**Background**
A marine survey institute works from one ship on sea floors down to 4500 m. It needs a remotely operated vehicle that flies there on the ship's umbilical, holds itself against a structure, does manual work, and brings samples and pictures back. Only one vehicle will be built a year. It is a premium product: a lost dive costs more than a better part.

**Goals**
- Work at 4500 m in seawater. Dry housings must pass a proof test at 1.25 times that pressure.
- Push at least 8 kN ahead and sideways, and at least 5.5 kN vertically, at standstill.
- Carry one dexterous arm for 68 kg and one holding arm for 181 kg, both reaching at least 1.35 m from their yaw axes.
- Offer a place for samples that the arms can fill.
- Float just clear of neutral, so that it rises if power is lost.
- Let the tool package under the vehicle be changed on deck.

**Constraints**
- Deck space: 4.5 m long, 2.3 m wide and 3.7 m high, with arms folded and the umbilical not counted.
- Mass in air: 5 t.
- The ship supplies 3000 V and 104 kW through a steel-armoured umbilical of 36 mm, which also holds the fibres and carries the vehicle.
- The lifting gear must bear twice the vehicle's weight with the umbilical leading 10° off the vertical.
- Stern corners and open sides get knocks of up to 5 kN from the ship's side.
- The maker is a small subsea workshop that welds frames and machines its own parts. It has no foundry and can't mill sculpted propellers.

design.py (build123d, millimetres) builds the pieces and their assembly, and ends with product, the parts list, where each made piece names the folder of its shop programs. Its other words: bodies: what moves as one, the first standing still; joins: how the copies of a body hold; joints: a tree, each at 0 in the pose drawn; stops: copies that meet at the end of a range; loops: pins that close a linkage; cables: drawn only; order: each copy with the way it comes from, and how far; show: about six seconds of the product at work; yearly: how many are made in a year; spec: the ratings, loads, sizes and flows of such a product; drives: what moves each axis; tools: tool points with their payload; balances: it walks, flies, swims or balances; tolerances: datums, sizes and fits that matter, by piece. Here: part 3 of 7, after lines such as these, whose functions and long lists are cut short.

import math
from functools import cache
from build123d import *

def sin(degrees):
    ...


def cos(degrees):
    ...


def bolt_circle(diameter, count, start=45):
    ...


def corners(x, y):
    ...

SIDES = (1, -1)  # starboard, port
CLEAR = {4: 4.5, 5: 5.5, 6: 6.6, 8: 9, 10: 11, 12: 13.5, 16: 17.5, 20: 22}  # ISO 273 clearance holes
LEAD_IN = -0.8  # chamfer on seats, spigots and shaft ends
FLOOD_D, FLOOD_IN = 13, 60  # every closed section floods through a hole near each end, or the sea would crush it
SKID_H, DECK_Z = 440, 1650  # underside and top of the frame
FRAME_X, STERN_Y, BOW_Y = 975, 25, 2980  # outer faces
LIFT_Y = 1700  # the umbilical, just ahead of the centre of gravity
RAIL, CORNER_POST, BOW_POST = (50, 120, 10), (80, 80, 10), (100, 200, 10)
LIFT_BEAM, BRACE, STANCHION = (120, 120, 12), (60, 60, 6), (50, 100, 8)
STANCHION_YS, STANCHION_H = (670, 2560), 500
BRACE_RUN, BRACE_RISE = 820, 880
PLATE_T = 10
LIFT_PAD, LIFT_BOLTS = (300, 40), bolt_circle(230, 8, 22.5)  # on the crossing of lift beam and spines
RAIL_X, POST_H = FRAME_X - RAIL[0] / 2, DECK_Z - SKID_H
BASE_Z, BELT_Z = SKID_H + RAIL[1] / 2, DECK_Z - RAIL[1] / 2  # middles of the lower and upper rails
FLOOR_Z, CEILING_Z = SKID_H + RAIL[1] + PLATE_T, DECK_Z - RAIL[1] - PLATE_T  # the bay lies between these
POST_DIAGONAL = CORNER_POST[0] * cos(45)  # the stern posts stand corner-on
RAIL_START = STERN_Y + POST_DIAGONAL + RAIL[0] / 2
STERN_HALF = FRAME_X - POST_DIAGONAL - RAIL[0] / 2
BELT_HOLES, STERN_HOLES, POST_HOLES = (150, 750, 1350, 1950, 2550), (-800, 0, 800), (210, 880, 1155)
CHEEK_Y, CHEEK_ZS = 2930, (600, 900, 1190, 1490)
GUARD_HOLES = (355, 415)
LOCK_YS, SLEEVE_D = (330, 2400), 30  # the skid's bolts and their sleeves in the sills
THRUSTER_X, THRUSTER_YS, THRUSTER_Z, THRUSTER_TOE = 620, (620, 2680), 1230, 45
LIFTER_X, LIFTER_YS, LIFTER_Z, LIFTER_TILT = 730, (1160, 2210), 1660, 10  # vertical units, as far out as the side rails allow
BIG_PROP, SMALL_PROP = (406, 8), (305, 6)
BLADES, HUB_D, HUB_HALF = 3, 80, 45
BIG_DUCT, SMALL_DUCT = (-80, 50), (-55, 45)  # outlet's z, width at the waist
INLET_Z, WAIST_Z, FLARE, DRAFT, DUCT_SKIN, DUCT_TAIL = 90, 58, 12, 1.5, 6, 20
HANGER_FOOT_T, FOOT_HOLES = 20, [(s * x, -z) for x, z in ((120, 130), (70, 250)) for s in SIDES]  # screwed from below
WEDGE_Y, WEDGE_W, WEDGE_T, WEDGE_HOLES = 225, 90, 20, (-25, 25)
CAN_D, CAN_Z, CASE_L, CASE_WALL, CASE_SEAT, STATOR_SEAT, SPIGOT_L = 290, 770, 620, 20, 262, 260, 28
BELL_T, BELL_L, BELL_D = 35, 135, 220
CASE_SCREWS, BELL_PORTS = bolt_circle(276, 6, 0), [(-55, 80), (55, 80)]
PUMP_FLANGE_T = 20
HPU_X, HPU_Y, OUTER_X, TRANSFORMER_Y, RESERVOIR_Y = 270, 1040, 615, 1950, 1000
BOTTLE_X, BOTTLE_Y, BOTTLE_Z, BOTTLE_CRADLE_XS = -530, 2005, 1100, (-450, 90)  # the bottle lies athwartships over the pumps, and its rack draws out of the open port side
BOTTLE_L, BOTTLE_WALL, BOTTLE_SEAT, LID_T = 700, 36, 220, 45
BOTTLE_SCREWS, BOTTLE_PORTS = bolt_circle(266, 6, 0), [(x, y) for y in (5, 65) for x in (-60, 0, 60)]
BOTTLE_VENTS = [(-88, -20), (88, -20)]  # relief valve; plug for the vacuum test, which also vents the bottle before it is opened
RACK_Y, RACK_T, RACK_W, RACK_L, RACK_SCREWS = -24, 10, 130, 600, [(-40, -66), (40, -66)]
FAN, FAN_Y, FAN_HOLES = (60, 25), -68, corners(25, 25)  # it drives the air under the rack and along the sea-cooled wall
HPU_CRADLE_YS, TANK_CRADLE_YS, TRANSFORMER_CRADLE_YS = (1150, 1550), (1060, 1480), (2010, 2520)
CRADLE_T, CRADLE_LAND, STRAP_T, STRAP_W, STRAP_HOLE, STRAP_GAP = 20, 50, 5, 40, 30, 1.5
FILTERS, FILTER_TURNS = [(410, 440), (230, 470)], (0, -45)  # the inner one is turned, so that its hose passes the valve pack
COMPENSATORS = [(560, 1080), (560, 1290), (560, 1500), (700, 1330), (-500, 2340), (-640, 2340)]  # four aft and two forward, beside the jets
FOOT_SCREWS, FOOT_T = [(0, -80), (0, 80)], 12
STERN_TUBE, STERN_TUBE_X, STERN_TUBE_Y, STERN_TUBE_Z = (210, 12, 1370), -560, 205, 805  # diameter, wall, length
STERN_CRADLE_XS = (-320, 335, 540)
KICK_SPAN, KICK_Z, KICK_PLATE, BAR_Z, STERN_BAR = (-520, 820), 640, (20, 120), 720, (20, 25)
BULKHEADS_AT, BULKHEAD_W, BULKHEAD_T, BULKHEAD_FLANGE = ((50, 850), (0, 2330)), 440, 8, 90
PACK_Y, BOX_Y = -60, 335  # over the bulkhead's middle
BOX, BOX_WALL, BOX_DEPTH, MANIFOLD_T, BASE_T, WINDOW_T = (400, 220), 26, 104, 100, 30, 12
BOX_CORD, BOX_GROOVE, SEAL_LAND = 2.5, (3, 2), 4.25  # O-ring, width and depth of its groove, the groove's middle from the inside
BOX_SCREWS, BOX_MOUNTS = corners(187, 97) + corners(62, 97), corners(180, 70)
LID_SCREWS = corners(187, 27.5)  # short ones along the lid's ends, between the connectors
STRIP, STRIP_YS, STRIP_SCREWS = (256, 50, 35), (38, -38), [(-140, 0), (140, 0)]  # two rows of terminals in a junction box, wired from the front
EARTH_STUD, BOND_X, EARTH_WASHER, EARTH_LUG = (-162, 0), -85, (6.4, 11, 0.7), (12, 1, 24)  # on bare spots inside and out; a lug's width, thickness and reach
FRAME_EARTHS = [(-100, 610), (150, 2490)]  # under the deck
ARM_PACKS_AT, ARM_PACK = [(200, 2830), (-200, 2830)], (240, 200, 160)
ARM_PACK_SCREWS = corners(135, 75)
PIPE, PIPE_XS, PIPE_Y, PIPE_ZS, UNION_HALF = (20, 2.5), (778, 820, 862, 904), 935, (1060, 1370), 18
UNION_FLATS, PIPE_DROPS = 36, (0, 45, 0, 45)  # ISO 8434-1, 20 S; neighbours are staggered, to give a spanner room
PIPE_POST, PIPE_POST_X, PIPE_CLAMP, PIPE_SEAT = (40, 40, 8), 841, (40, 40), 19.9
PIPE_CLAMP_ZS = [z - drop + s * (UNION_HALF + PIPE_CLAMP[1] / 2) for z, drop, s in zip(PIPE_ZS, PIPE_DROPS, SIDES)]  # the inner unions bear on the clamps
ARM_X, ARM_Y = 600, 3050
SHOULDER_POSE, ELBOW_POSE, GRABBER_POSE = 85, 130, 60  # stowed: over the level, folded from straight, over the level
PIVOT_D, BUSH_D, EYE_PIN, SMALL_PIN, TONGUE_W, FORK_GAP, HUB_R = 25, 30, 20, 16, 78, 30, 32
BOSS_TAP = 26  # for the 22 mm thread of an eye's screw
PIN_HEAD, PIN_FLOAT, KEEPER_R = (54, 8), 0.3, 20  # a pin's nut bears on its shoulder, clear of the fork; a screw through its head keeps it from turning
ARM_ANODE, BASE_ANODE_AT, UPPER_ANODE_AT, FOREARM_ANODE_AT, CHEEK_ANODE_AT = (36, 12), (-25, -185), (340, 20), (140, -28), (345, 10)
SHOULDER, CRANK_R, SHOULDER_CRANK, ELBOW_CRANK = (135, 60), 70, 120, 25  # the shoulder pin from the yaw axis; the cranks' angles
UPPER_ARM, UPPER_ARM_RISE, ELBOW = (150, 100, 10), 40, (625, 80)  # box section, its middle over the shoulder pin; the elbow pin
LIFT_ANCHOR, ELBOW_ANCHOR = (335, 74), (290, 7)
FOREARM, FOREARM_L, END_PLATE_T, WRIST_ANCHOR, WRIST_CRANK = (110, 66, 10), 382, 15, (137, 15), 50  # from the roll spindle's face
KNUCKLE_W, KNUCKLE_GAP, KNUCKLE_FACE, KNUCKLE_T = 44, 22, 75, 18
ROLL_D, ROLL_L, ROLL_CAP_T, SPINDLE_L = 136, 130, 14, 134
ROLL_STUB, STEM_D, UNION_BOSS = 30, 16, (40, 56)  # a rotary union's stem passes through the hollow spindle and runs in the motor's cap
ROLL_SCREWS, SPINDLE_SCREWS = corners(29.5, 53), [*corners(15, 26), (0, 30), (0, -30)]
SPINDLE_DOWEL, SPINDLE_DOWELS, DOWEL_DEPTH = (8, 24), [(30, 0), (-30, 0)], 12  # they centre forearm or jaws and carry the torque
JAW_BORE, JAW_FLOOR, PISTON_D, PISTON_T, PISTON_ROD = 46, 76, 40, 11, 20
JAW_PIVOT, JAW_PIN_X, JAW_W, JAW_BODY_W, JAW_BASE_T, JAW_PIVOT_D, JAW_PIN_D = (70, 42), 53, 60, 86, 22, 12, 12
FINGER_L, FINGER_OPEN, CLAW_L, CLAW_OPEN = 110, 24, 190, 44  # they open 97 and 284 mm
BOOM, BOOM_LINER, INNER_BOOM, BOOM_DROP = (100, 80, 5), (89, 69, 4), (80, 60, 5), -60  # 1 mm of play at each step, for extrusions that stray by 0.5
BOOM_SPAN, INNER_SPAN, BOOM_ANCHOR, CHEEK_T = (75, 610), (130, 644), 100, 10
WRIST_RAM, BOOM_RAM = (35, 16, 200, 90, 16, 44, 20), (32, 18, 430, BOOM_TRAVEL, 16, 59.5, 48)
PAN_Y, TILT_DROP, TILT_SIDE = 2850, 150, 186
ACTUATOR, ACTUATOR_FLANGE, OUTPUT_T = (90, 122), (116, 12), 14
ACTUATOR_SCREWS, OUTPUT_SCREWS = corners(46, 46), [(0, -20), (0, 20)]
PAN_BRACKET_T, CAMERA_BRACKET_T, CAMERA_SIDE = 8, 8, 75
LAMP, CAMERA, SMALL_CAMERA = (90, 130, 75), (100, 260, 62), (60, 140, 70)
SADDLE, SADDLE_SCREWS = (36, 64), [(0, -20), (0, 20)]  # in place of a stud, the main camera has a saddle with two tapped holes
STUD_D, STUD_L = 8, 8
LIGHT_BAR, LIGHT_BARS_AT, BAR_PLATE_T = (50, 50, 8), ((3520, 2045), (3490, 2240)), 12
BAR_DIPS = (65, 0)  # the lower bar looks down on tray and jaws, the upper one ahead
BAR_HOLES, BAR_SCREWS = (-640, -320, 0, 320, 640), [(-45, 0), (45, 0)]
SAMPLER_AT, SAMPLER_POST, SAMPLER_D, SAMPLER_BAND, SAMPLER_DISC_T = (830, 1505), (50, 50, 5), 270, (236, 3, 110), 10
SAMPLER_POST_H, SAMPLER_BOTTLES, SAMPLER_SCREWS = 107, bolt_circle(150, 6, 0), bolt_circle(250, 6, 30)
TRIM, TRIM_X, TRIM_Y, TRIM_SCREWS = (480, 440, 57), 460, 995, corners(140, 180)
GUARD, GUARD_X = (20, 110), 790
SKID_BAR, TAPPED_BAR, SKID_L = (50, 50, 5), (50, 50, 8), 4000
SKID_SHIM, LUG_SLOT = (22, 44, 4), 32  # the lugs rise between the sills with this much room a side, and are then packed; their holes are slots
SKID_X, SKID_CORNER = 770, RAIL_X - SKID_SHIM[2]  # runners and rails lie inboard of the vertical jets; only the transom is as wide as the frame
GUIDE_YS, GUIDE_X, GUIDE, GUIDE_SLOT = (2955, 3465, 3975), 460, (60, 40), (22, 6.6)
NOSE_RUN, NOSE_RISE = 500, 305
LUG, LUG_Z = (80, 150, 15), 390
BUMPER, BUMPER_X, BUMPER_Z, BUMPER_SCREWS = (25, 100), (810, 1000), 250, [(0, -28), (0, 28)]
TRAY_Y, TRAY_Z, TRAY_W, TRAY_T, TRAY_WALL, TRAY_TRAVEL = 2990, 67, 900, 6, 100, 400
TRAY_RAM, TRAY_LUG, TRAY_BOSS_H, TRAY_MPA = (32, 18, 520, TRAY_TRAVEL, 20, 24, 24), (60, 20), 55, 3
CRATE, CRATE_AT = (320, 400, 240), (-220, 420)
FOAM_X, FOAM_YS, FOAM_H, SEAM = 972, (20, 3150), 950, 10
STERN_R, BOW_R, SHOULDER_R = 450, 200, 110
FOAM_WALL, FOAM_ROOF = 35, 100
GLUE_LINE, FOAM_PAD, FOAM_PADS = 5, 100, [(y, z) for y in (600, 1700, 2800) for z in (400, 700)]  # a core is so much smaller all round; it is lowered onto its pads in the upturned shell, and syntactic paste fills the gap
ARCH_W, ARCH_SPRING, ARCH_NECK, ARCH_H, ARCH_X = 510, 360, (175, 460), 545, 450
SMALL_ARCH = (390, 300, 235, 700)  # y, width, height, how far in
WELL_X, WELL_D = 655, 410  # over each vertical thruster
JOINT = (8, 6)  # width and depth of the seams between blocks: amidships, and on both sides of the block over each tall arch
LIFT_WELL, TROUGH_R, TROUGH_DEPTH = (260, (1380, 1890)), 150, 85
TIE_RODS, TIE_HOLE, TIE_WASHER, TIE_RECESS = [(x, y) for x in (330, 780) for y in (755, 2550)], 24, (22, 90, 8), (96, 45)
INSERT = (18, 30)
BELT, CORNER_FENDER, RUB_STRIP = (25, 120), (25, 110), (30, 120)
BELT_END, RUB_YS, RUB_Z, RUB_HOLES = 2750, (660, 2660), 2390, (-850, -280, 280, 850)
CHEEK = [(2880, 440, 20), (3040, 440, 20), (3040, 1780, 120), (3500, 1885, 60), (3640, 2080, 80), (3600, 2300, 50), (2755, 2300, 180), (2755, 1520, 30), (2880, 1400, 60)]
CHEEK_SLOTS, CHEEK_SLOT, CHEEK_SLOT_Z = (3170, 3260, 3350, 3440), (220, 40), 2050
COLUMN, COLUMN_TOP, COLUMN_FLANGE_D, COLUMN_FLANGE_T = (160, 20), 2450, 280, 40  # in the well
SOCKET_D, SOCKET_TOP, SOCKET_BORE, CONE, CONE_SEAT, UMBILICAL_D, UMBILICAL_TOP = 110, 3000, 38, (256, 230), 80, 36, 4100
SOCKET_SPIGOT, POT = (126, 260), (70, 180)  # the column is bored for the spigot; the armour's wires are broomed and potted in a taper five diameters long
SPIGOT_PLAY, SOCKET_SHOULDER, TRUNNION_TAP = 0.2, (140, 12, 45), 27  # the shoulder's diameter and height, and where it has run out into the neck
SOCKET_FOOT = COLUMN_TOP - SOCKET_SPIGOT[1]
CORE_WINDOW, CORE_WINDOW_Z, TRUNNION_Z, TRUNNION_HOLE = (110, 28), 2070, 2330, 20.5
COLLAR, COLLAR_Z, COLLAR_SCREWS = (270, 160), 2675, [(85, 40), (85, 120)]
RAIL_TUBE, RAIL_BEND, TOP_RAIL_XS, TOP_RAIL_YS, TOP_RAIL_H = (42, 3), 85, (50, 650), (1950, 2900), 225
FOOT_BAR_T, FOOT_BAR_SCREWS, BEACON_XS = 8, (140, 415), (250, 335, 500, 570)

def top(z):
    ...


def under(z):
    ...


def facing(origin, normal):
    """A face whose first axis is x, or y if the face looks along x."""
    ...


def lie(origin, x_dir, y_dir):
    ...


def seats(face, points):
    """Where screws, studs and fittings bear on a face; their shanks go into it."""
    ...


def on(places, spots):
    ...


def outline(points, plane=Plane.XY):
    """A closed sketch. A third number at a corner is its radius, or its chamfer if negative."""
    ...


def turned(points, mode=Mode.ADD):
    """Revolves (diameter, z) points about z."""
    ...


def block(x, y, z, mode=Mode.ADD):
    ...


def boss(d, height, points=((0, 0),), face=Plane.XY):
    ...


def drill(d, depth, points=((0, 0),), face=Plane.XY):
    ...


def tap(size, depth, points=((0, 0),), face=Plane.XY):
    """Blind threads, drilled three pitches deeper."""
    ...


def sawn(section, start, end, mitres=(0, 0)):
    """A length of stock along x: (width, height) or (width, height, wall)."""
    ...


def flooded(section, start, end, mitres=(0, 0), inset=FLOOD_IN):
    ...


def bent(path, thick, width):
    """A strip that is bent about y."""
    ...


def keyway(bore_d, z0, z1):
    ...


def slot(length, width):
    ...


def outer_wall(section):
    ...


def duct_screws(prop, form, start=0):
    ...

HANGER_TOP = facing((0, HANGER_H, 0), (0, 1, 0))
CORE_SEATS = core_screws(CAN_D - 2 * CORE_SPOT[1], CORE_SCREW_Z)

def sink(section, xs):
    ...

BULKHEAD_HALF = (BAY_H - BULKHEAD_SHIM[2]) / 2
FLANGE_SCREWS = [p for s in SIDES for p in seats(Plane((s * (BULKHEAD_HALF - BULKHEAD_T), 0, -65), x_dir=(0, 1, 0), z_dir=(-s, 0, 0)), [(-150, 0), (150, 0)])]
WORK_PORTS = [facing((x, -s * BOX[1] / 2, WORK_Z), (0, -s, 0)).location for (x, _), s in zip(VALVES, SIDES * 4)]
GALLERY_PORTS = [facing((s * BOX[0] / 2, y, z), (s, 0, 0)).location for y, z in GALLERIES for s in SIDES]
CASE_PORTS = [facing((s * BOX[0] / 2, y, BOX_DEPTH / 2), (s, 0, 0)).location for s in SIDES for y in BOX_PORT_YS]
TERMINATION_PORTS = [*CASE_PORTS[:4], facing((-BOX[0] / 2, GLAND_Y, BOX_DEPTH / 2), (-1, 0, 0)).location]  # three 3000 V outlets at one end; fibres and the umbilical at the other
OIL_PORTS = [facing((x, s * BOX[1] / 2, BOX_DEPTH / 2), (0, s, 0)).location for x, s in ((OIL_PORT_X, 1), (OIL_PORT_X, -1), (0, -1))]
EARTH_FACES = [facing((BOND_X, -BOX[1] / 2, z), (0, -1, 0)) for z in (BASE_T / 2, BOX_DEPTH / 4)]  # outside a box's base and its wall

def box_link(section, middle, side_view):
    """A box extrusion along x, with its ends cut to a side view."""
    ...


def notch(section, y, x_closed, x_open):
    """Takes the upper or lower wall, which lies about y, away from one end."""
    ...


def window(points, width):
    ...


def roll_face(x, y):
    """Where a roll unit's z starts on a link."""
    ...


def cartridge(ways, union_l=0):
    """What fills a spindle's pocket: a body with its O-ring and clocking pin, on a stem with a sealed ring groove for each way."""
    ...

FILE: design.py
def make_roll_rotor():
    with BuildPart() as rotor:
        turned([(ROLL_STUB, 10), (79, 10), (79, 54), (ROLL_STUB, 54)])
        keyway(ROLL_STUB, 10, 54)
    return rotor.part


def make_forearm_plate():
    with BuildPart() as plate:
        extrude(outline([(x, y, 10) for x, y in corners(FOREARM[1] / 2 + 8, FOREARM[0] / 2 + 8)]), END_PLATE_T)
        drill(CLEAR[8], END_PLATE_T, SPINDLE_SCREWS, top(END_PLATE_T))
        drill(SPINDLE_DOWEL[0], END_PLATE_T, SPINDLE_DOWELS, top(END_PLATE_T))
        drill(JAW_BORE - 2.5, END_PLATE_T, face=top(END_PLATE_T))
    return plate.part


def make_forearm():
    h, w, wall = FOREARM
    end = FOREARM_L + 30
    with BuildPart() as arm:
        box_link(FOREARM, 0, [(END_PLATE_T, -h / 2), (end - 130, -h / 2), (end, -26, 22), (end, 26, 22), (end - 130, h / 2), (END_PLATE_T, h / 2)])
        notch(FOREARM, (h - wall) / 2, WRIST_ANCHOR[0] + 20, end + 20)
        notch(FOREARM, (wall - h) / 2, end - 140, end + 20)
        window([(175, -30), (290, -30), (310, 28), (195, 28)], w)
        window([(45, -30), (90, -30), (105, 28), (45, 28)], w)
        drill(PIVOT_D, w, [(FOREARM_L, 0)], top(w / 2))
        drill(SMALL_PIN, w, [WRIST_ANCHOR], top(w / 2))
        drill(6, wall, [(FOREARM_L - KEEPER_R, 0), FOREARM_ANODE_AT], top(w / 2))
    return arm.part


def make_wrist_knuckle():
    back = KNUCKLE_FACE - KNUCKLE_T
    with BuildPart() as knuckle:
        extrude(outline([(-26, -26, 24), (back, -36, 9), (back, -64), (KNUCKLE_FACE, -64), (KNUCKLE_FACE, 64), (back, 64), (back, 45, 9), (20, WRIST_CRANK + 17, 15), (-18, WRIST_CRANK + 17, 15)]), KNUCKLE_W / 2, both=True)
        block((-40, 32), (-60, 80), (-KNUCKLE_GAP / 2, KNUCKLE_GAP / 2), Mode.SUBTRACT)
        block((back, KNUCKLE_FACE), (-64, 64), (-TONGUE_W / 2, TONGUE_W / 2))
        drill(BUSH_D, KNUCKLE_W, face=top(KNUCKLE_W / 2))
        drill(SMALL_PIN, KNUCKLE_W, [(0, WRIST_CRANK)], top(KNUCKLE_W / 2))
        drill(CLEAR[8], KNUCKLE_T, ROLL_SCREWS, roll_face(KNUCKLE_FACE, 0))
    return knuckle.part


JAW_PIN_Z = SPINDLE_L + JAW_PIN_X


def make_jaw_cylinder():
    with BuildPart() as barrel:
        cartridge(2)
        turned([(0, JAW_FLOOR + 3), (PISTON_D, JAW_FLOOR + 3), (PISTON_D, SPINDLE_L - 8), (PISTON_ROD, SPINDLE_L - 8), (PISTON_ROD, SPINDLE_L), (0, SPINDLE_L)], Mode.SUBTRACT)
    return barrel.part


def make_jaw_piston():
    """With the jaws shut it has 1 mm in hand."""
    back, front = JAW_FLOOR + 4, JAW_FLOOR + 4 + PISTON_T
    with BuildPart() as piston:
        turned([(0, back), (PISTON_D - 0.06, back), (PISTON_D - 0.06, front), (PISTON_ROD - 0.05, front), (PISTON_ROD - 0.05, JAW_PIN_Z + 12, -1.5), (0, JAW_PIN_Z + 12)])
        drill(JAW_PIN_D, PISTON_ROD, face=facing((PISTON_ROD / 2, 0, JAW_PIN_Z), (1, 0, 0)))
    return piston.part


def make_jaw_body():
    x, y = JAW_PIVOT
    with BuildPart() as body:
        extrude(outline([(0, -44), (x - 15, -y - 17, 20), (x + 17, -y - 17, 16), (x + 17, y + 17, 16), (x - 15, y + 17, 20), (0, 44)]), JAW_BODY_W / 2, both=True)
        block((JAW_BASE_T, 2 * x), (-2 * y, 2 * y), (-JAW_W / 2 - 0.3, JAW_W / 2 + 0.3), Mode.SUBTRACT)
        drill(JAW_PIVOT_D, JAW_BODY_W, [(x, y), (x, -y)], top(JAW_BODY_W / 2))
        drill(JAW_PIN_D + 1, JAW_BODY_W, [(JAW_PIN_X, 0)], top(JAW_BODY_W / 2))  # the cross pin goes in here
        drill(PISTON_ROD, JAW_BASE_T, face=roll_face(JAW_BASE_T, 0))
        drill(CLEAR[8], JAW_BASE_T, SPINDLE_SCREWS, roll_face(JAW_BASE_T, 0))
        drill(SPINDLE_DOWEL[0], SPINDLE_DOWEL[1] - DOWEL_DEPTH + 3, SPINDLE_DOWELS, Plane((0, 0, 0), x_dir=(0, 0, 1), z_dir=(-1, 0, 0)))
    return body.part


JAW_LEVER = Vector(JAW_PIN_X - JAW_PIVOT[0], -JAW_PIVOT[1])


def jaw(length):
    """The upper one, about its pivot; its lever reaches the piston's cross pin on one side of the rod."""
    grip, lever = 0.2 - JAW_PIVOT[1], Rot(0, 0, math.degrees(math.atan2(JAW_LEVER.Y, JAW_LEVER.X)))
    blade = outline([(-17, -15, 12), (0.35 * length, -12, 12), (length - 40, grip), (length, grip), (length, grip + 10, 5), (0.5 * length, 18, 30), (-17, 15, 12)])
    with BuildPart() as finger:
        extrude(blade, JAW_W / 2, both=True)
        with BuildSketch(top(PISTON_ROD / 2 + 1)) as cheek:
            add(blade)
            add(lever * Pos(23, 0) * slot(72, 24))
            fillet([cheek.vertices().sort_by_distance(lever * Pos(13, y) * Vertex())[0] for y in (-12, 12)], 9)
        extrude(cheek.sketch, JAW_W / 2 - PISTON_ROD / 2 - 1)
        extrude(lever * Pos(44, 0) * slot(19, JAW_PIN_D + 0.2), JAW_W / 2, mode=Mode.SUBTRACT)
        drill(JAW_PIVOT_D + 0.1, JAW_W, face=top(JAW_W / 2))
    return finger.part


def make_finger():
    return jaw(FINGER_L)


def make_claw():
    return jaw(CLAW_L)


def make_grabber_cheek():
    with BuildPart() as cheek:
        extrude(outline([(-35, -35, 30), (BOOM_ANCHOR - 25, BOOM_DROP - 35, 20), (430, BOOM_DROP - 35, 20), (LIFT_ANCHOR[0] + 25, LIFT_ANCHOR[1] + 32, 28), (-35, 32, 28)]), CHEEK_T)
        extrude(outline([(110, -5, 12), (300, -5, 12), (280, 55, 12), (130, 35, 12)]), CHEEK_T, mode=Mode.SUBTRACT)
        for d, spot in ((PIVOT_D, (0, 0)), (EYE_PIN, LIFT_ANCHOR), (SMALL_PIN + 1, (BOOM_ANCHOR, BOOM_DROP)), (6, (KEEPER_R, 0)), (6, CHEEK_ANODE_AT)):
            drill(d, CHEEK_T, [spot], top(CHEEK_T))
    return cheek.part


def make_outer_boom():
    with BuildPart() as boom:
        sawn(BOOM, *BOOM_SPAN)
        drill(SMALL_PIN, BOOM[1], [(BOOM_ANCHOR, 0)], top(BOOM[1] / 2))
    return boom.part


def make_boom_liner():
    with BuildPart() as liner:
        sawn(BOOM_LINER, *BOOM_SPAN)
        drill(SMALL_PIN, BOOM_LINER[1], [(BOOM_ANCHOR, 0)], top(BOOM_LINER[1] / 2))  # the anchor pin holds it
        drill(SMALL_PIN + 1, BOOM_LINER[1], [(BOOM_ANCHOR + BOOM_RAM[2], 0)], top(BOOM_LINER[1] / 2))
    return liner.part


def make_inner_boom():
    with BuildPart() as boom:
        sawn(INNER_BOOM, *INNER_SPAN)
        drill(SMALL_PIN, INNER_BOOM[1], [(BOOM_ANCHOR + BOOM_RAM[2], 0)], top(INNER_BOOM[1] / 2))
    return boom.part


def make_boom_plate():
    with BuildPart() as plate:
        extrude(outline([(x, y, 8) for x, y in corners(TONGUE_W / 2 + 3, 64)]), END_PLATE_T)
        drill(CLEAR[8], END_PLATE_T, ROLL_SCREWS, top(END_PLATE_T))
    return plate.part


# ---------------------------------------------------------------- cameras, lamps and instruments


def make_rotary_actuator():
    with BuildPart() as case:
        extrude(outline([(x, y, 12) for x, y in corners(ACTUATOR_FLANGE[0] / 2, ACTUATOR_FLANGE[0] / 2)]), ACTUATOR_FLANGE[1])
        boss(*ACTUATOR)
        drill(40, 90, face=top(ACTUATOR[1]))
        drill(60, 60, face=top(ACTUATOR[1] - 30))
        drill(CLEAR[8], ACTUATOR_FLANGE[1], ACTUATOR_SCREWS, top(ACTUATOR_FLANGE[1]))
    return case.part


def make_rotary_output():
    end = ACTUATOR[1]
    with BuildPart() as shaft:
        turned([(0, end - 89.8), (59.8, end - 89.8), (59.8, end - 30.2), (39.9, end - 30.2), (39.9, end + 1), (70, end + 1), (70, end + OUTPUT_T), (0, end + OUTPUT_T)])
        drill(8, 12, OUTPUT_SCREWS, top(end + OUTPUT_T))
    return shaft.part


PAN_PATH = [(-40, PAN_BRACKET_T / 2), (TILT_SIDE + PAN_BRACKET_T / 2, PAN_BRACKET_T / 2, 12), (TILT_SIDE + PAN_BRACKET_T / 2, TILT_DROP + 62)]
TILT_FACE = Plane((TILT_SIDE, 0, TILT_DROP), x_dir=(0, 0, 1), z_dir=(-1, 0, 0))


def make_pan_bracket():
    with BuildPart() as bracket:
        bent(PAN_PATH, PAN_BRACKET_T, 120)
        drill(CLEAR[8], PAN_BRACKET_T, OUTPUT_SCREWS, top(PAN_BRACKET_T))
        drill(8, PAN_BRACKET_T, ACTUATOR_SCREWS, TILT_FACE)
    return bracket.part


CAMERA_PATH = [(-35, CAMERA_BRACKET_T / 2), (CAMERA[2] + CAMERA_BRACKET_T / 2, CAMERA_BRACKET_T / 2, 12), (CAMERA[2] + CAMERA_BRACKET_T / 2, CAMERA_SIDE + 30)]
CAMERA_FACE = Plane((CAMERA[2], 0, CAMERA_SIDE), x_dir=(0, 0, -1), z_dir=(-1, 0, 0))


def make_camera_bracket():
    with BuildPart() as bracket:
        bent(CAMERA_PATH, CAMERA_BRACKET_T, 70)
        drill(CLEAR[8], CAMERA_BRACKET_T, OUTPUT_SCREWS, top(CAMERA_BRACKET_T))
        drill(CLEAR[8], CAMERA_BRACKET_T, SADDLE_SCREWS, CAMERA_FACE)
    return bracket.part


def stud_foot(height):
    boss(STUD_D, STUD_L, face=under(0))
    boss(26, height)


def optic_body(size):
    """A pressure housing with a port in its bezel, looking along +y; its socket is at the back."""
    d, length, height = size
    axis = facing((0, -length / 2, height), (0, 1, 0))
    boss(d - 12, length - 20, face=axis)
    boss(d, 24, face=axis.offset(length - 24))
    drill(d - 24, 5, face=axis.offset(length))
    boss(20, 22, face=axis.offset(-22))


def optic(size):
    with BuildPart() as housing:
        stud_foot(size[2])
        optic_body(size)
    return housing.part


def make_main_camera():
    (d, _, height), (width, length) = CAMERA, SADDLE
    with BuildPart() as camera:
        block((-width / 2, width / 2), (-length / 2, length / 2), (0, height))
        boss(d - 4, length, face=facing((0, -length / 2, height), (0, 1, 0)))
        optic_body(CAMERA)
        drill(8, 14, SADDLE_SCREWS, under(0))
    return camera.part


def make_lamp_port():
    with BuildPart() as port:
        boss(LAMP[0] - 24, 4)
    return port.part


def probe(d, length, head):
    with BuildPart() as housing:
        stud_foot(12)
        turned([(0, 12), (d, 12, -3), (d, length - head), (d - 10, length - head), (d - 10, length, d / 4), (0, length)])
    return housing.part


def make_radio_beacon():
    with BuildPart() as beacon:
        stud_foot(12)
        turned([(0, 12), (50, 12), (50, 190), (14, 205), (4, 240), (3, 690), (0, 690)])
    return beacon.part


def make_anode():
    with BuildPart() as anode:
        boss(STUD_D, STUD_L, face=under(0))
        turned([(0, 0), (110, 0), (96, 35, 8), (0, 35)])
    return anode.part


def make_light_bar():
    with BuildPart() as bar:
        flooded(LIGHT_BAR, BAR_PLATE_T - FRAME_X, FRAME_X - BAR_PLATE_T)
        drill(STUD_D, LIGHT_BAR[2], [(x, 0) for x in BAR_HOLES], top(LIGHT_BAR[1] / 2))
    return bar.part


def make_bar_plate():
    with BuildPart() as plate:
        extrude(outline([(x, y, 10) for x, y in corners(65, 33)]), BAR_PLATE_T)
        drill(10, BAR_PLATE_T, BAR_SCREWS, top(BAR_PLATE_T))
    return plate.part


def make_sampler_post():
    with BuildPart() as post:
        flooded(SAMPLER_POST, 0, SAMPLER_POST_H, inset=25)
    return post.part


def sampler_disc(bottle_hole, screw_hole):
    with BuildPart() as disc:
        boss(SAMPLER_D, SAMPLER_DISC_T)
        drill(bottle_hole, SAMPLER_DISC_T, [*SAMPLER_BOTTLES, (0, 0)], top(SAMPLER_DISC_T))
        drill(screw_hole, SAMPLER_DISC_T, SAMPLER_SCREWS, top(SAMPLER_DISC_T))
    return disc.part


def make_sampler_base():
    return sampler_disc(STUD_D, 8)


def make_sampler_top():
    return sampler_disc(58, CLEAR[8])


def make_sampler_band():
    d, wall, height = SAMPLER_BAND
    with BuildPart() as band:
        turned([(d, 0), (d, height), (d - 2 * wall, height), (d - 2 * wall, 0)])
    return band.part


def make_sample_bottle():
    with BuildPart() as bottle:
        boss(STUD_D, STUD_L, face=under(0))
        turned([(0, 0), (56, 0), (56, 190, 10), (22, 200), (22, 235), (36, 235), (36, 265, 5), (0, 265)])
    return bottle.part


def make_trim_weight():
    with BuildPart() as slab:
        extrude(outline([(x, y, 20) for x, y in corners(TRIM[0] / 2, TRIM[1] / 2)]), TRIM[2])
        drill(CLEAR[10], TRIM[2], TRIM_SCREWS, top(TRIM[2]))
    return slab.part


def make_side_guard():
    with BuildPart() as guard:
        sawn(GUARD, GUARD_X - RAIL_X, RAIL[0] / 2)
        drill(CLEAR[8], GUARD[0], [(0, z - sum(GUARD_HOLES) / 2) for z in GUARD_HOLES], outer_wall(GUARD))
    return guard.part


# ---------------------------------------------------------------- skid


def skid_bar(start, end, mitres=(0, 0), holes=()):
    with BuildPart() as bar:
        flooded(TAPPED_BAR if holes else SKID_BAR, start, end, mitres)
        if holes:
            drill(8, TAPPED_BAR[2], [(x, 0) for x in holes], top(SKID_BAR[1] / 2))
    return bar.part


SKID_HALF, LUG_X, SKID_POST_H = SKID_X - SKID_BAR[0] / 2, SKID_CORNER - SKID_BAR[0] / 2, SKID_H - 2 * SKID_BAR[1]
NOSE_SLOPE = math.degrees(math.atan2(NOSE_RISE, NOSE_RUN))


def make_skid_runner():
    return skid_bar(STERN_Y + SKID_BAR[0], SKID_L)


def make_skid_rail():
    return skid_bar(STERN_Y + SKID_BAR[0], BOW_Y)


def make_skid_beam():
    return skid_bar(-SKID_HALF, SKID_HALF)


def make_skid_transom():
    reach = SKID_CORNER + SKID_BAR[0] / 2
    return skid_bar(-reach, reach)


def make_skid_outrigger():
    """It carries a lug, in line with a beam."""
    with BuildPart() as bar:
        flooded(SKID_BAR, SKID_X + SKID_BAR[0] / 2, LUG_X - LUG[2], inset=25)
    return bar.part


def make_guide_beam():
    return skid_bar(-SKID_HALF, SKID_HALF, holes=[s * (GUIDE_X + 12) for s in SIDES])


def make_skid_post():
    return skid_bar(0, SKID_POST_H)


def make_bumper_post():
    return skid_bar(0, SKID_POST_H, holes=[BUMPER_Z - SKID_BAR[1] + z for _, z in BUMPER_SCREWS])


def make_nose_strut():
    return skid_bar(0, math.hypot(NOSE_RUN, NOSE_RISE), (-NOSE_SLOPE, 90 - NOSE_SLOPE))

def make_skid_lug():
    w, h, thick = LUG
    with BuildPart() as lug:
        extrude(outline([(-w / 2, 0), (w / 2, 0), (w / 2, h, 30), (-w / 2, h, 30)]), thick)
        extrude(Pos(0, BASE_Z - LUG_Z) * slot(LUG_SLOT, CLEAR[20]), thick, mode=Mode.SUBTRACT)
    return lug.part


def make_skid_bumper():
    with BuildPart() as bumper:
        sawn(BUMPER, BUMPER_X[0] - SKID_CORNER, BUMPER_X[1] - SKID_CORNER)
        drill(CLEAR[8], BUMPER[0], BUMPER_SCREWS, outer_wall(BUMPER))
    return bumper.part


def guide_profile():
    (w, h), (depth, gap) = GUIDE, GUIDE_SLOT
    return [(-w / 2, -h / 2), (w / 2, -h / 2), (w / 2, -gap / 2), (w / 2 - depth, -gap / 2), (w / 2 - depth, gap / 2), (w / 2, gap / 2), (w / 2, h / 2), (-w / 2, h / 2)]


GUIDE_HALF = GUIDE_YS[2] - GUIDE_YS[1] + SKID_BAR[0] / 2
GUIDE_SCREWS = [(y - GUIDE_YS[1], -12) for y in GUIDE_YS]


def make_tray_guide():
    with BuildPart() as guide:
        extrude(outline(guide_profile(), Plane.YZ), GUIDE_HALF, both=True)
        drill(CLEAR[8], GUIDE[1], GUIDE_SCREWS, top(GUIDE[1] / 2))
    return guide.part


TRAY_L = SKID_L - TRAY_Y
TRAY_PATH = [(TRAY_T / 2, TRAY_WALL), (TRAY_T / 2, TRAY_T / 2, 9), (TRAY_L - TRAY_T / 2, TRAY_T / 2, 9), (TRAY_L - TRAY_T / 2, TRAY_WALL)]
CRATE_SCREWS = [(CRATE_AT[1] + x, -CRATE_AT[0]) for x in (-160, 160)]


def make_tray():
    with BuildPart() as tray:
        bent(TRAY_PATH, TRAY_T, TRAY_W)
        for s in SIDES:
            for x in (0, TRAY_L - 25):
                block((x, x + 25), sorted((s * (TRAY_W / 2 - 35), s * TRAY_W / 2)), (0, TRAY_WALL), Mode.SUBTRACT)
        for x in (140, 420, 720, 900):
            for y in range(-360, 361, 80):
                extrude(Pos(x, y) * slot(140 if x != 420 else 260, 30), TRAY_T, mode=Mode.SUBTRACT)
        drill(8, TRAY_T, CRATE_SCREWS, top(TRAY_T))
    return tray.part


def make_tray_lug():
    size, thick = TRAY_LUG
    with BuildPart() as lug:
        extrude(outline([(-size / 2, -size / 2, 10), (size / 2, -size / 2, 10), (size / 2, size / 2 + 2), (-size / 2, size / 2 + 2)]), thick)
        drill(16, thick, face=top(thick))
    return lug.part


def make_tray_boss():
    """A welded foot for the screw of the cylinder's eye."""
    with BuildPart() as foot:
        turned([(0, 0), (44, 0), (44, TRAY_BOSS_H, LEAD_IN), (0, TRAY_BOSS_H)])
        tap(16, BOSS_TAP, face=top(TRAY_BOSS_H))
    return foot.part


def make_sample_box():
    w, length, height = CRATE
    with BuildPart() as crate:
        extrude(outline([(x, y, 20) for x, y in corners(length / 2, w / 2)]), height)
        extrude(outline([(x, y, 14) for x, y in corners(length / 2 - 6, w / 2 - 6)], top(6)), height, mode=Mode.SUBTRACT)
        drill(CLEAR[8], 6, [(-160, 0), (160, 0)], top(6))
    return crate.part


# ---------------------------------------------------------------- buoyancy, fenders and lifting gear


def hull(x, y, z, stern_r, bow_r, edge_r):
    with BuildPart() as body:
        extrude(outline([(y[0], z[0]), (y[1], z[0]), (y[1], z[1], bow_r), (y[0], z[1], stern_r)], Plane.YZ.offset(x[0])), x[1] - x[0])
        fillet(body.faces().sort_by(Axis.X)[-1].edges().sort_by(Axis.Z)[1:], edge_r)
    return body.part


def foam_body():
    width, depth = JOINT
    seams = [(LIFT_WELL[0], LIFT_Y), *((WELL_X, y + s * ARCH_NECK[0]) for y in LIFTER_YS for s in SIDES)]
    with BuildPart() as body:
        add(hull((SEAM / 2, FOAM_X), FOAM_YS, (0, FOAM_H), STERN_R, BOW_R, SHOULDER_R))
        for x, y in seams:
            seam = [(x, FOAM_H - depth), (FOAM_X - depth, FOAM_H - depth, SHOULDER_R - depth), (FOAM_X - depth, 0), (FOAM_X, 0), (FOAM_X, FOAM_H), (x, FOAM_H)]
            extrude(outline(seam, Plane.XZ.offset(-y)), width / 2, both=True, mode=Mode.SUBTRACT)
    return body.part


def arches(wall=0):
    """The three tunnels from the side, with so much wall round them."""
    half, (neck, neck_z), (small_y, small_w, small_h, small_x) = ARCH_W / 2 + wall, ARCH_NECK, SMALL_ARCH
    with BuildPart() as tunnels:
        for y in LIFTER_YS:
            with BuildSketch(Plane.YZ.offset(ARCH_X - wall)):
                with BuildLine():
                    crown = ThreePointArc((y - neck - wall * 0.7, neck_z + wall * 0.7), (y, ARCH_H + wall), (y + neck + wall * 0.7, neck_z + wall * 0.7))
                    Polyline(crown @ 1, (y + half, ARCH_SPRING + wall * 0.4), (y + half, -20), (y - half, -20), (y - half, ARCH_SPRING + wall * 0.4), crown @ 0)
                make_face()
            extrude(amount=FOAM_X + 20 - ARCH_X + wall)
        with BuildSketch(Plane.YZ.offset(small_x - wall)):
            with Locations((small_y, 0)):
                SlotOverall(2 * (small_h + wall), small_w + 2 * wall, rotation=90)
        extrude(amount=FOAM_X + 20 - small_x + wall)
    return tunnels.part


def top_holes():
    """What the mould's upper slides form: the thruster wells and the tie rods' recesses."""
    with BuildPart() as plugs:
        boss(WELL_D, FOAM_H - ARCH_SPRING + 140, [(WELL_X, y) for y in LIFTER_YS], top(ARCH_SPRING - 40))
        boss(TIE_RECESS[0], TIE_RECESS[1] + 100, TIE_RODS, top(FOAM_H - TIE_RECESS[1]))
    return plugs.part


def lift_well():
    """The umbilical's well, and the trough in the roof that leads aft from it."""
    reach, (aft, fore) = LIFT_WELL
    with BuildPart() as well:
        block((0, reach), (aft, fore), (0, FOAM_H))
        boss(2 * TROUGH_R, aft, face=facing((0, 0, FOAM_H + TROUGH_R - TROUGH_DEPTH), (0, 1, 0)))
    return well.part


@cache
def foam_room(gap=0):
    wall, round_in = FOAM_WALL + gap, 60 + gap
    with BuildPart() as room:
        add(hull((SEAM / 2, FOAM_X - wall), (FOAM_YS[0] + wall, FOAM_YS[1] - wall), (wall, FOAM_H - FOAM_ROOF - gap), STERN_R - round_in, BOW_R - round_in, SHOULDER_R - round_in))
        add(arches(wall), mode=Mode.SUBTRACT)
        for y in LIFTER_YS:
            extrude(Pos(FOAM_X, y, ARCH_SPRING) * slot(2 * (FOAM_X - WELL_X + WELL_D / 2 + wall), WELL_D + 2 * wall), FOAM_H, mode=Mode.SUBTRACT)
    return room.part


@cache
def foam_half():
    with BuildPart() as half:
        add(foam_body())
        for void in (foam_room(), arches(), top_holes(), lift_well()):
            add(void, mode=Mode.SUBTRACT)
        drill(TIE_HOLE, FOAM_H, TIE_RODS, top(FOAM_H))
        drill(*INSERT, [(sum(RUB_YS) / 2 + y, RUB_Z - DECK_Z) for y in RUB_HOLES], facing((FOAM_X, 0, 0), (1, 0, 0)))
    return half.part


@cache
def make_starboard_foam():
    with BuildPart() as foam:
        add(foam_room(GLUE_LINE))
        boss(FOAM_PAD, GLUE_LINE, FOAM_PADS, facing((FOAM_X - FOAM_WALL - GLUE_LINE, 0, 0), (1, 0, 0)))
        add(lift_well(), mode=Mode.SUBTRACT)
        drill(TIE_HOLE + 2 * GLUE_LINE, FOAM_H, TIE_RODS, top(FOAM_H))
    return foam.part


def make_port_foam():
    with BuildPart() as foam:
        add(mirror(make_starboard_foam(), Plane.YZ, mode=Mode.PRIVATE))
    return foam.part


def make_starboard_float():
    with BuildPart() as half:
        add(foam_half())
        drill(*INSERT, [(x, y) for y in TOP_RAIL_YS for x in FOOT_BAR_SCREWS], top(FOAM_H))
    return half.part


def make_port_float():
    with BuildPart() as half:
        add(mirror(foam_half(), Plane.YZ, mode=Mode.PRIVATE))
    return half.part


def make_tie_washer():
    bore, outside, thick = TIE_WASHER
    with BuildPart() as washer:
        boss(outside, thick)
        drill(bore, thick, face=top(thick))
    return washer.part


TIE_ROD_L = 1095


def make_tie_rod():
    with BuildPart() as rod:
        boss(20, TIE_ROD_L, face=under(0))
    return rod.part


def make_insert():
    with BuildPart() as insert:
        boss(INSERT[0] - 0.06, INSERT[1], face=under(0))
        drill(10, INSERT[1] - 4)
    return insert.part


def fender(section, start, end, holes, mitres=(0, 0)):
    with BuildPart() as strip:
        sawn(section, start, end, mitres)
        sink(section, holes)
    return strip.part


CORNER_GAP = 10  # the belts stop short of the rails' mitres


def make_stern_belt():
    return fender(BELT, -STERN_HALF - CORNER_GAP, STERN_HALF + CORNER_GAP, STERN_HOLES, (45, -45))


def make_side_belt():
    return fender(BELT, -CORNER_GAP, BELT_END - RAIL_START, BELT_HOLES, (45, 0))


def make_corner_fender():
    return fender(CORNER_FENDER, 0, POST_H, POST_HOLES)


def make_rub_strip():
    return fender(RUB_STRIP, (RUB_YS[0] - RUB_YS[1]) / 2, (RUB_YS[1] - RUB_YS[0]) / 2, RUB_HOLES)


CHEEK_SCREWS = [(CHEEK_Y, z) for z in CHEEK_ZS] + [(y + r * cos(dip), z - r * sin(dip)) for (y, z), dip in zip(LIGHT_BARS_AT, BAR_DIPS) for r, _ in BAR_SCREWS]


def make_cheek():
    with BuildPart() as cheek:
        extrude(outline(CHEEK), BELT[0])
        for y in CHEEK_SLOTS:
            extrude(Pos(y, CHEEK_SLOT_Z) * Rot(0, 0, 90) * slot(*CHEEK_SLOT), BELT[0], mode=Mode.SUBTRACT)
        drill(CLEAR[10], BELT[0], CHEEK_SCREWS, top(BELT[0]))
    return cheek.part


COLUMN_FOOT = DECK_Z + LIFT_PAD[1] + COLUMN_FLANGE_T


def trunnions(d, z):
    return [facing((s * d / 2, 0, z), (s, 0, 0)).location for s in SIDES] + [facing((0, s * d / 2, z), (0, s, 0)).location for s in SIDES]


def make_column_flange():
    with BuildPart() as flange:
        turned([(0, 0), (COLUMN_FLANGE_D, 0, LEAD_IN), (COLUMN_FLANGE_D, COLUMN_FLANGE_T, LEAD_IN), (0, COLUMN_FLANGE_T)])
        drill(CLEAR[20], COLUMN_FLANGE_T, LIFT_BOLTS, top(COLUMN_FLANGE_T))
    return flange.part


COLUMN_DRAIN = facing((COLUMN[0] / 2, 0, FLOOD_IN), (1, 0, 0)).location


def make_lift_column():
    (d, wall), (seat, depth), length = COLUMN, SOCKET_SPIGOT, COLUMN_TOP - COLUMN_FOOT
    with BuildPart() as column:
        turned([(d, 0), (d, length), (seat, length, -1.5), (seat, length - depth - 3), (d - 2 * wall, length - depth - 8), (d - 2 * wall, 0)])
        for place in trunnions(d, TRUNNION_Z - COLUMN_FOOT):
            drill(TRUNNION_HOLE, d / 2 - 10, face=place)
        drill(FLOOD_D, d / 2 - 10, face=COLUMN_DRAIN)
        extrude(Plane((0, -d / 2, CORE_WINDOW_Z - COLUMN_FOOT), x_dir=(0, 0, 1), z_dir=(0, 1, 0)) * slot(*CORE_WINDOW), d / 2 - 10, mode=Mode.SUBTRACT)
    return column.part


def make_umbilical_socket():
    (seat, spigot_l), (shoulder_d, shoulder_h, run_out), height = SOCKET_SPIGOT, SOCKET_SHOULDER, SOCKET_TOP - COLUMN_TOP
    spigot_d = seat - SPIGOT_PLAY
    with BuildPart() as socket:
        turned([(POT[0], -spigot_l), (spigot_d, -spigot_l, -2), (spigot_d, 0, 1.2), (shoulder_d, 0), (shoulder_d, shoulder_h), (SOCKET_D, run_out, 40), (SOCKET_D, height, LEAD_IN), (CONE_SEAT + 0.06, height),
                (CONE_SEAT + 0.06, height + 50, -2), (SOCKET_BORE, height + 50), (SOCKET_BORE, POT[1] - spigot_l)])
        for place in trunnions(spigot_d, TRUNNION_Z - COLUMN_TOP):
            tap(20, TRUNNION_TAP, face=place)
    return socket.part


def make_umbilical_cone():
    """It centres the vehicle in the ship's docking head."""
    d, height = CONE
    with BuildPart() as cone:
        turned([(CONE_SEAT, 0, LEAD_IN), (d, 0), (d, 10), (d - 70, 85), (d - 82, 85), (58, height), (SOCKET_BORE, height), (SOCKET_BORE, 52), (CONE_SEAT, 52)])
    return cone.part


def make_umbilical():
    """Its broomed armour and the resin form a wedge, which the load draws into the socket's taper."""
    length = UMBILICAL_TOP - SOCKET_FOOT
    with BuildPart() as cable:
        turned([(0, 0), (POT[0] - 0.05, 0), (SOCKET_BORE - 0.05, POT[1]), (UMBILICAL_D, POT[1]), (UMBILICAL_D, length), (0, length)])
    return cable.part


def make_collar_half():
    d, height = COLLAR
    with BuildPart() as half:
        turned([(SOCKET_D, 0), (d, 0), (d, height), (SOCKET_D, height)])
        block((-d, d), (-0.5, d), (0, height), Mode.SUBTRACT)
        split_face = facing((0, -0.5, 0), (0, 1, 0))
        tap(12, 30, [(-x, -z) for x, z in COLLAR_SCREWS], split_face)
        drill(CLEAR[12], d / 2, [(x, -z) for x, z in COLLAR_SCREWS], split_face)
        drill(22, d / 2, [(x, -z) for x, z in COLLAR_SCREWS], split_face.offset(-45))
    return half.part


HOOP_L = TOP_RAIL_YS[1] - TOP_RAIL_YS[0]


def make_rail_hoop():
    with BuildPart() as hoop:
        with BuildLine(Plane.XZ) as path:
            FilletPolyline((0, 0), (0, TOP_RAIL_H), (HOOP_L, TOP_RAIL_H), (HOOP_L, 0), radius=RAIL_BEND)
        with BuildSketch():
            Circle(RAIL_TUBE[0] / 2)
            Circle(RAIL_TUBE[0] / 2 - RAIL_TUBE[1], mode=Mode.SUBTRACT)
        sweep(path=path.line)
    return hoop.part


RUNG_L = TOP_RAIL_XS[1] - TOP_RAIL_XS[0]


def make_rail_rung():
    """Its ends are coped to the hoops."""
    with BuildPart() as rung:
        boss(RAIL_TUBE[0], RUNG_L - 16, face=facing((8, 0, 0), (1, 0, 0)))
        drill(RAIL_TUBE[0] - 2 * RAIL_TUBE[1], RUNG_L, face=facing((RUNG_L, 0, 0), (1, 0, 0)))
        drill(RAIL_TUBE[0], 60, [(0, 0), (RUNG_L, 0)], top(30))
        drill(6, RAIL_TUBE[0] / 2, face=facing((RUNG_L / 2, -RAIL_TUBE[0] / 2, 0), (0, -1, 0)))  # it floods from below
    return rung.part


def make_foot_bar():
    with BuildPart() as bar:
        extrude(outline([(TOP_RAIL_XS[0] - 38, -38, 15), (TOP_RAIL_XS[1] + 38, -38, 15), (TOP_RAIL_XS[1] + 38, 38, 15), (TOP_RAIL_XS[0] - 38, 38, 15)]), FOOT_BAR_T)
        drill(CLEAR[10], FOOT_BAR_T, [(x, 0) for x in FOOT_BAR_SCREWS], top(FOOT_BAR_T))
        drill(STUD_D, FOOT_BAR_T, [(x, 0) for x in BEACON_XS], top(FOOT_BAR_T))
        drill(FLOOD_D, FOOT_BAR_T, [(x, 0) for x in TOP_RAIL_XS], top(FOOT_BAR_T))
    return bar.part


def side_rail_at(z):
    return [lie((s * RAIL_X, RAIL_START, z), (0, 1, 0), (-s, 0, 0)) for s in SIDES]


STERN_RAILS = [Pos(0, STERN_Y + RAIL[0] / 2, z) for z in (BASE_Z, BELT_Z)]
CORNER_POSTS = [lie((s * (FRAME_X - POST_DIAGONAL), STERN_Y + POST_DIAGONAL, SKID_H), (0, 0, 1), (-s, 1, 0)) for s in SIDES]
BOW_POSTS = [lie((s * (FRAME_X - BOW_POST[0] / 2), BOW_Y - BOW_POST[1] / 2, SKID_H + POST_H / 2), (0, 0, -s), (-s, 0, 0)) for s in SIDES]
STANCHIONS = [lie((s * RAIL_X, y, SKID_H + RAIL[1]), (0, 0, 1), (-1, 0, 0)) for y in STANCHION_YS for s in SIDES]
BRACES = [lie((s * LIFT_BEAM[0] / 2, LIFT_Y, SKID_H + RAIL[1] + BRACE_RISE), (s * BRACE_RUN, 0, -BRACE_RISE), (s * BRACE_RISE, 0, BRACE_RUN)) for s in SIDES]
SKID_BOLTS = [facing((s * FRAME_X, y, BASE_Z), (s, 0, 0)).location for s in SIDES for y in LOCK_YS]


# Horizontal units lie in a diamond, motors inboard; vertical units lean in at the top and blow out through the arches' floor.
def thruster_at(side, y, ahead):
    axis = Vector(-side * sin(THRUSTER_TOE), ahead * cos(THRUSTER_TOE), 0)
    return Plane((side * THRUSTER_X, y, THRUSTER_Z), x_dir=Vector(0, 0, 1).cross(axis), z_dir=axis).location


PUSHERS = [thruster_at(s, y, ahead) for y, ahead in zip(THRUSTER_YS, (-1, 1)) for s in SIDES]
LIFTERS = [Pos(s * LIFTER_X, y, LIFTER_Z) * Rot(0, -s * LIFTER_TILT, 0) * Rot(0, 0, 90 + 90 * s) for y in LIFTER_YS for s in SIDES]
THRUSTERS = PUSHERS + LIFTERS
WEDGES = [lie((s * (LIFTER_X - INLET_Z * sin(LIFTER_TILT)), y + e * WEDGE_Y + s * WEDGE_T / 2, CEILING_Z + PLATE_T), (s, 0, 0), (0, 0, 1)) for y in LIFTER_YS for s in SIDES for e in SIDES]
BLADE_TURNS = [Rot(0, 0, 30 + 360 * k / BLADES) for k in range(BLADES)]
DUCT_SEATS = on(PUSHERS, seats(top(INLET_Z), duct_screws(BIG_PROP, BIG_DUCT))) + on(LIFTERS, seats(top(INLET_Z), duct_screws(SMALL_PROP, SMALL_DUCT)))
HANGER_SCREWS = on(PUSHERS, on(seats(HANGER_TOP, FOOT_HOLES), [under(0).location]))


def along(places, *zs):
    return on(places, [Pos(0, 0, z) for z in zs])


def can_at(x, y):
    return Plane((x, y, CAN_Z), x_dir=(-1, 0, 0), z_dir=(0, 1, 0)).location


def far_end(length):
    return Pos(0, 0, length) * Rot(0, 180, 0)


def both_ends(length):
    return [Pos(), far_end(length)]


HPUS = [can_at(s * HPU_X, HPU_Y) for s in SIDES]
TRANSFORMER, RESERVOIR = can_at(OUTER_X, TRANSFORMER_Y), can_at(-OUTER_X, RESERVOIR_Y)
BOTTLE = facing((BOTTLE_X, BOTTLE_Y, BOTTLE_Z), (1, 0, 0)).location
CASES, PUMPS = HPUS + [TRANSFORMER], along(HPUS, CASE_L + BELL_L)
TAIL_BELLS = CASES + [TRANSFORMER * far_end(CASE_L)]
BELL_SEATS = on(TAIL_BELLS, seats(under(-BELL_T), [(x, -y) for x, y in BELL_PORTS]))
POWER_INLETS, SECONDARY = (0, 2, 4), 5  # of those seats: 3000 V into the motors and the transformer; its 220 V outlet, which takes no 3.3 kV plug
CORE_SCREWS, BEARING_ENDS = on(CASES, CORE_SEATS), on(HPUS, both_ends(CASE_L))
BOTTLE_SEATS, VENT_SEATS = (on([BOTTLE], seats(under(-LID_T), [(x, -y) for x, y in spots])) for spots in (BOTTLE_PORTS, BOTTLE_VENTS))
RACK = BOTTLE * lie((0, RACK_Y, SPIGOT_L), (0, 0, 1), (1, 0, 0))
RING_AT = BOTTLE * Pos(0, 0, SPIGOT_L + RACK_L)
FAN_AT = RING_AT * Pos(0, FAN_Y) * under(0).location
CRADLE_SPOTS = [(x, y) for x, ys in ((HPU_X, HPU_CRADLE_YS), (-HPU_X, HPU_CRADLE_YS), (-OUTER_X, TANK_CRADLE_YS), (OUTER_X, TRANSFORMER_CRADLE_YS)) for y in ys]
CAN_STRAPS = [Pos(x, y, CAN_Z) for x, y in CRADLE_SPOTS]
BOTTLE_STRAPS = [Pos(x, BOTTLE_Y, BOTTLE_Z) * Rot(0, 0, 90) for x in BOTTLE_CRADLE_XS]
STERN_STRAPS = [Pos(x, STERN_TUBE_Y, STERN_TUBE_Z) * Rot(0, 0, 90) for x in STERN_CRADLE_XS]
STERN_AXIS = Pos(STERN_TUBE_X, STERN_TUBE_Y, STERN_TUBE_Z) * Rot(0, 90, 0)
STERN_STRIPS = [Pos(0, STERN_TUBE_Y - STERN_TUBE[0] / 2 - CRADLE_LAND - KICK_PLATE[0] / 2, z) for z in (KICK_Z, BAR_Z)]
FILTER_PLACES = [place * Rot(0, 0, turn) for place, turn in zip(seats(top(FLOOR_Z), FILTERS), FILTER_TURNS)]
COMPENSATOR_PLACES = seats(top(FLOOR_Z), COMPENSATORS)
POT_SCREWS = on(FILTER_PLACES + COMPENSATOR_PLACES, seats(top(FOOT_T), FOOT_SCREWS))


def pump_screws(place, pump):
    return on([place], seats(top(PUMP_FLANGE_T), bolt_circle(pump[1], 2, 0)))


PANELS = [lie((x, y, FLOOR_Z + BULKHEAD_HALF), (s, 0, 0), (0, 0, 1)) for (x, y), s in zip(BULKHEADS_AT, SIDES)]
BULKHEADS = on(PANELS, [Rot(0, 0, 90)])
PACKS, BOXES = on(PANELS, [Pos(0, PACK_Y, 0)]), on(PANELS, [Pos(0, BOX_Y, 0)])
BOX_FACES = along(PACKS, MANIFOLD_T) + along(BOXES, BASE_T)
BOX_H, CORD_IN = BOX_DEPTH + WINDOW_T, BOX_GROOVE[1] - BOX_CORD / 2
PACK_FITTINGS, MAIN_FITTINGS, PACK_SOCKETS = on(PACKS, WORK_PORTS), on(PACKS, GALLERY_PORTS), on(BOX_FACES[:2], CASE_PORTS)
*POWER_SOCKETS, FIBRE_SOCKET, GLAND = on(BOX_FACES[2:3], TERMINATION_PORTS)  # the aft junction box ends the umbilical
FORE_SOCKETS = on(BOX_FACES[3:], CASE_PORTS)  # the fore one feeds instruments and, by its top sockets, the lamps
BOX_CONNECTORS, LAMP_SOCKETS = PACK_SOCKETS + FORE_SOCKETS[:2] + FORE_SOCKETS[3:5], FORE_SOCKETS[2::3]
BLEED_SEATS, FILL_SEATS, OIL_SEATS = (on(BOX_FACES, [place]) for place in OIL_PORTS)
ROWS = on(BOXES, seats(top(BASE_T), [(0, y) for y in STRIP_YS]))
BULKHEAD_SCREWS = on(BULKHEADS, FLANGE_SCREWS)
# Earth studs of each junction box: inside, on the base's edge, on the wall, and on the frame. Each lug points along its own x.
EARTH_SEATS = [place for box, (x, y) in zip(BOXES, FRAME_EARTHS) for place in (
    box * Pos(*EARTH_STUD, BASE_T), box * EARTH_FACES[0].location * Rot(0, 0, 180), box * Pos(0, 0, BASE_T) * EARTH_FACES[1].location * Rot(0, 0, 180), Pos(x, y) * under(CEILING_Z).location * Rot(0, 0, 180 * (x < 0)))]
ARM_PACKS = seats(top(FLOOR_Z), ARM_PACKS_AT)
ARM_PACK_BOLTS = on(ARM_PACKS, seats(top(FOOT_T), ARM_PACK_SCREWS))
PIPE_ENDS = [Pos(x, PIPE_Y, z - drop) * Rot(turn, 0, 0) for z, turn in zip(PIPE_ZS, (180, 0)) for x, drop in zip(PIPE_XS, PIPE_DROPS)]
PIPE_CLAMPS = [Pos(PIPE_POST_X, PIPE_Y, z) for z in PIPE_CLAMP_ZS]
WINDOW_SEATS, CLAMP_SEATS = on(BOX_FACES, seats(top(BOX_H), BOX_SCREWS)), on(PIPE_CLAMPS, [outer_wall(PIPE_CLAMP).location])
LID_SEATS = on(BOX_FACES, seats(top(BOX_H), LID_SCREWS))


def ram_between(back, front):
    """The places of barrel and rod, from those of their pins."""
    run, pin = front.position - back.position, (back * Pos(0, 0, 1)).position - back.position
    return [Plane(p.position, x_dir=run, z_dir=pin).location for p in (back, front)]


ARM_BASES = [Pos(s * ARM_X, ARM_Y, FLOOR_Z) for s in SIDES]
ARM_PLANES = on(ARM_BASES, [Plane.YZ.location])
UPPER, GRABBER = (p * Pos(*SHOULDER) * Rot(0, 0, a) for p, a in zip(ARM_PLANES, (SHOULDER_POSE, GRABBER_POSE)))
ELBOW_AT = UPPER * Pos(*ELBOW) * Rot(0, 0, -ELBOW_POSE)
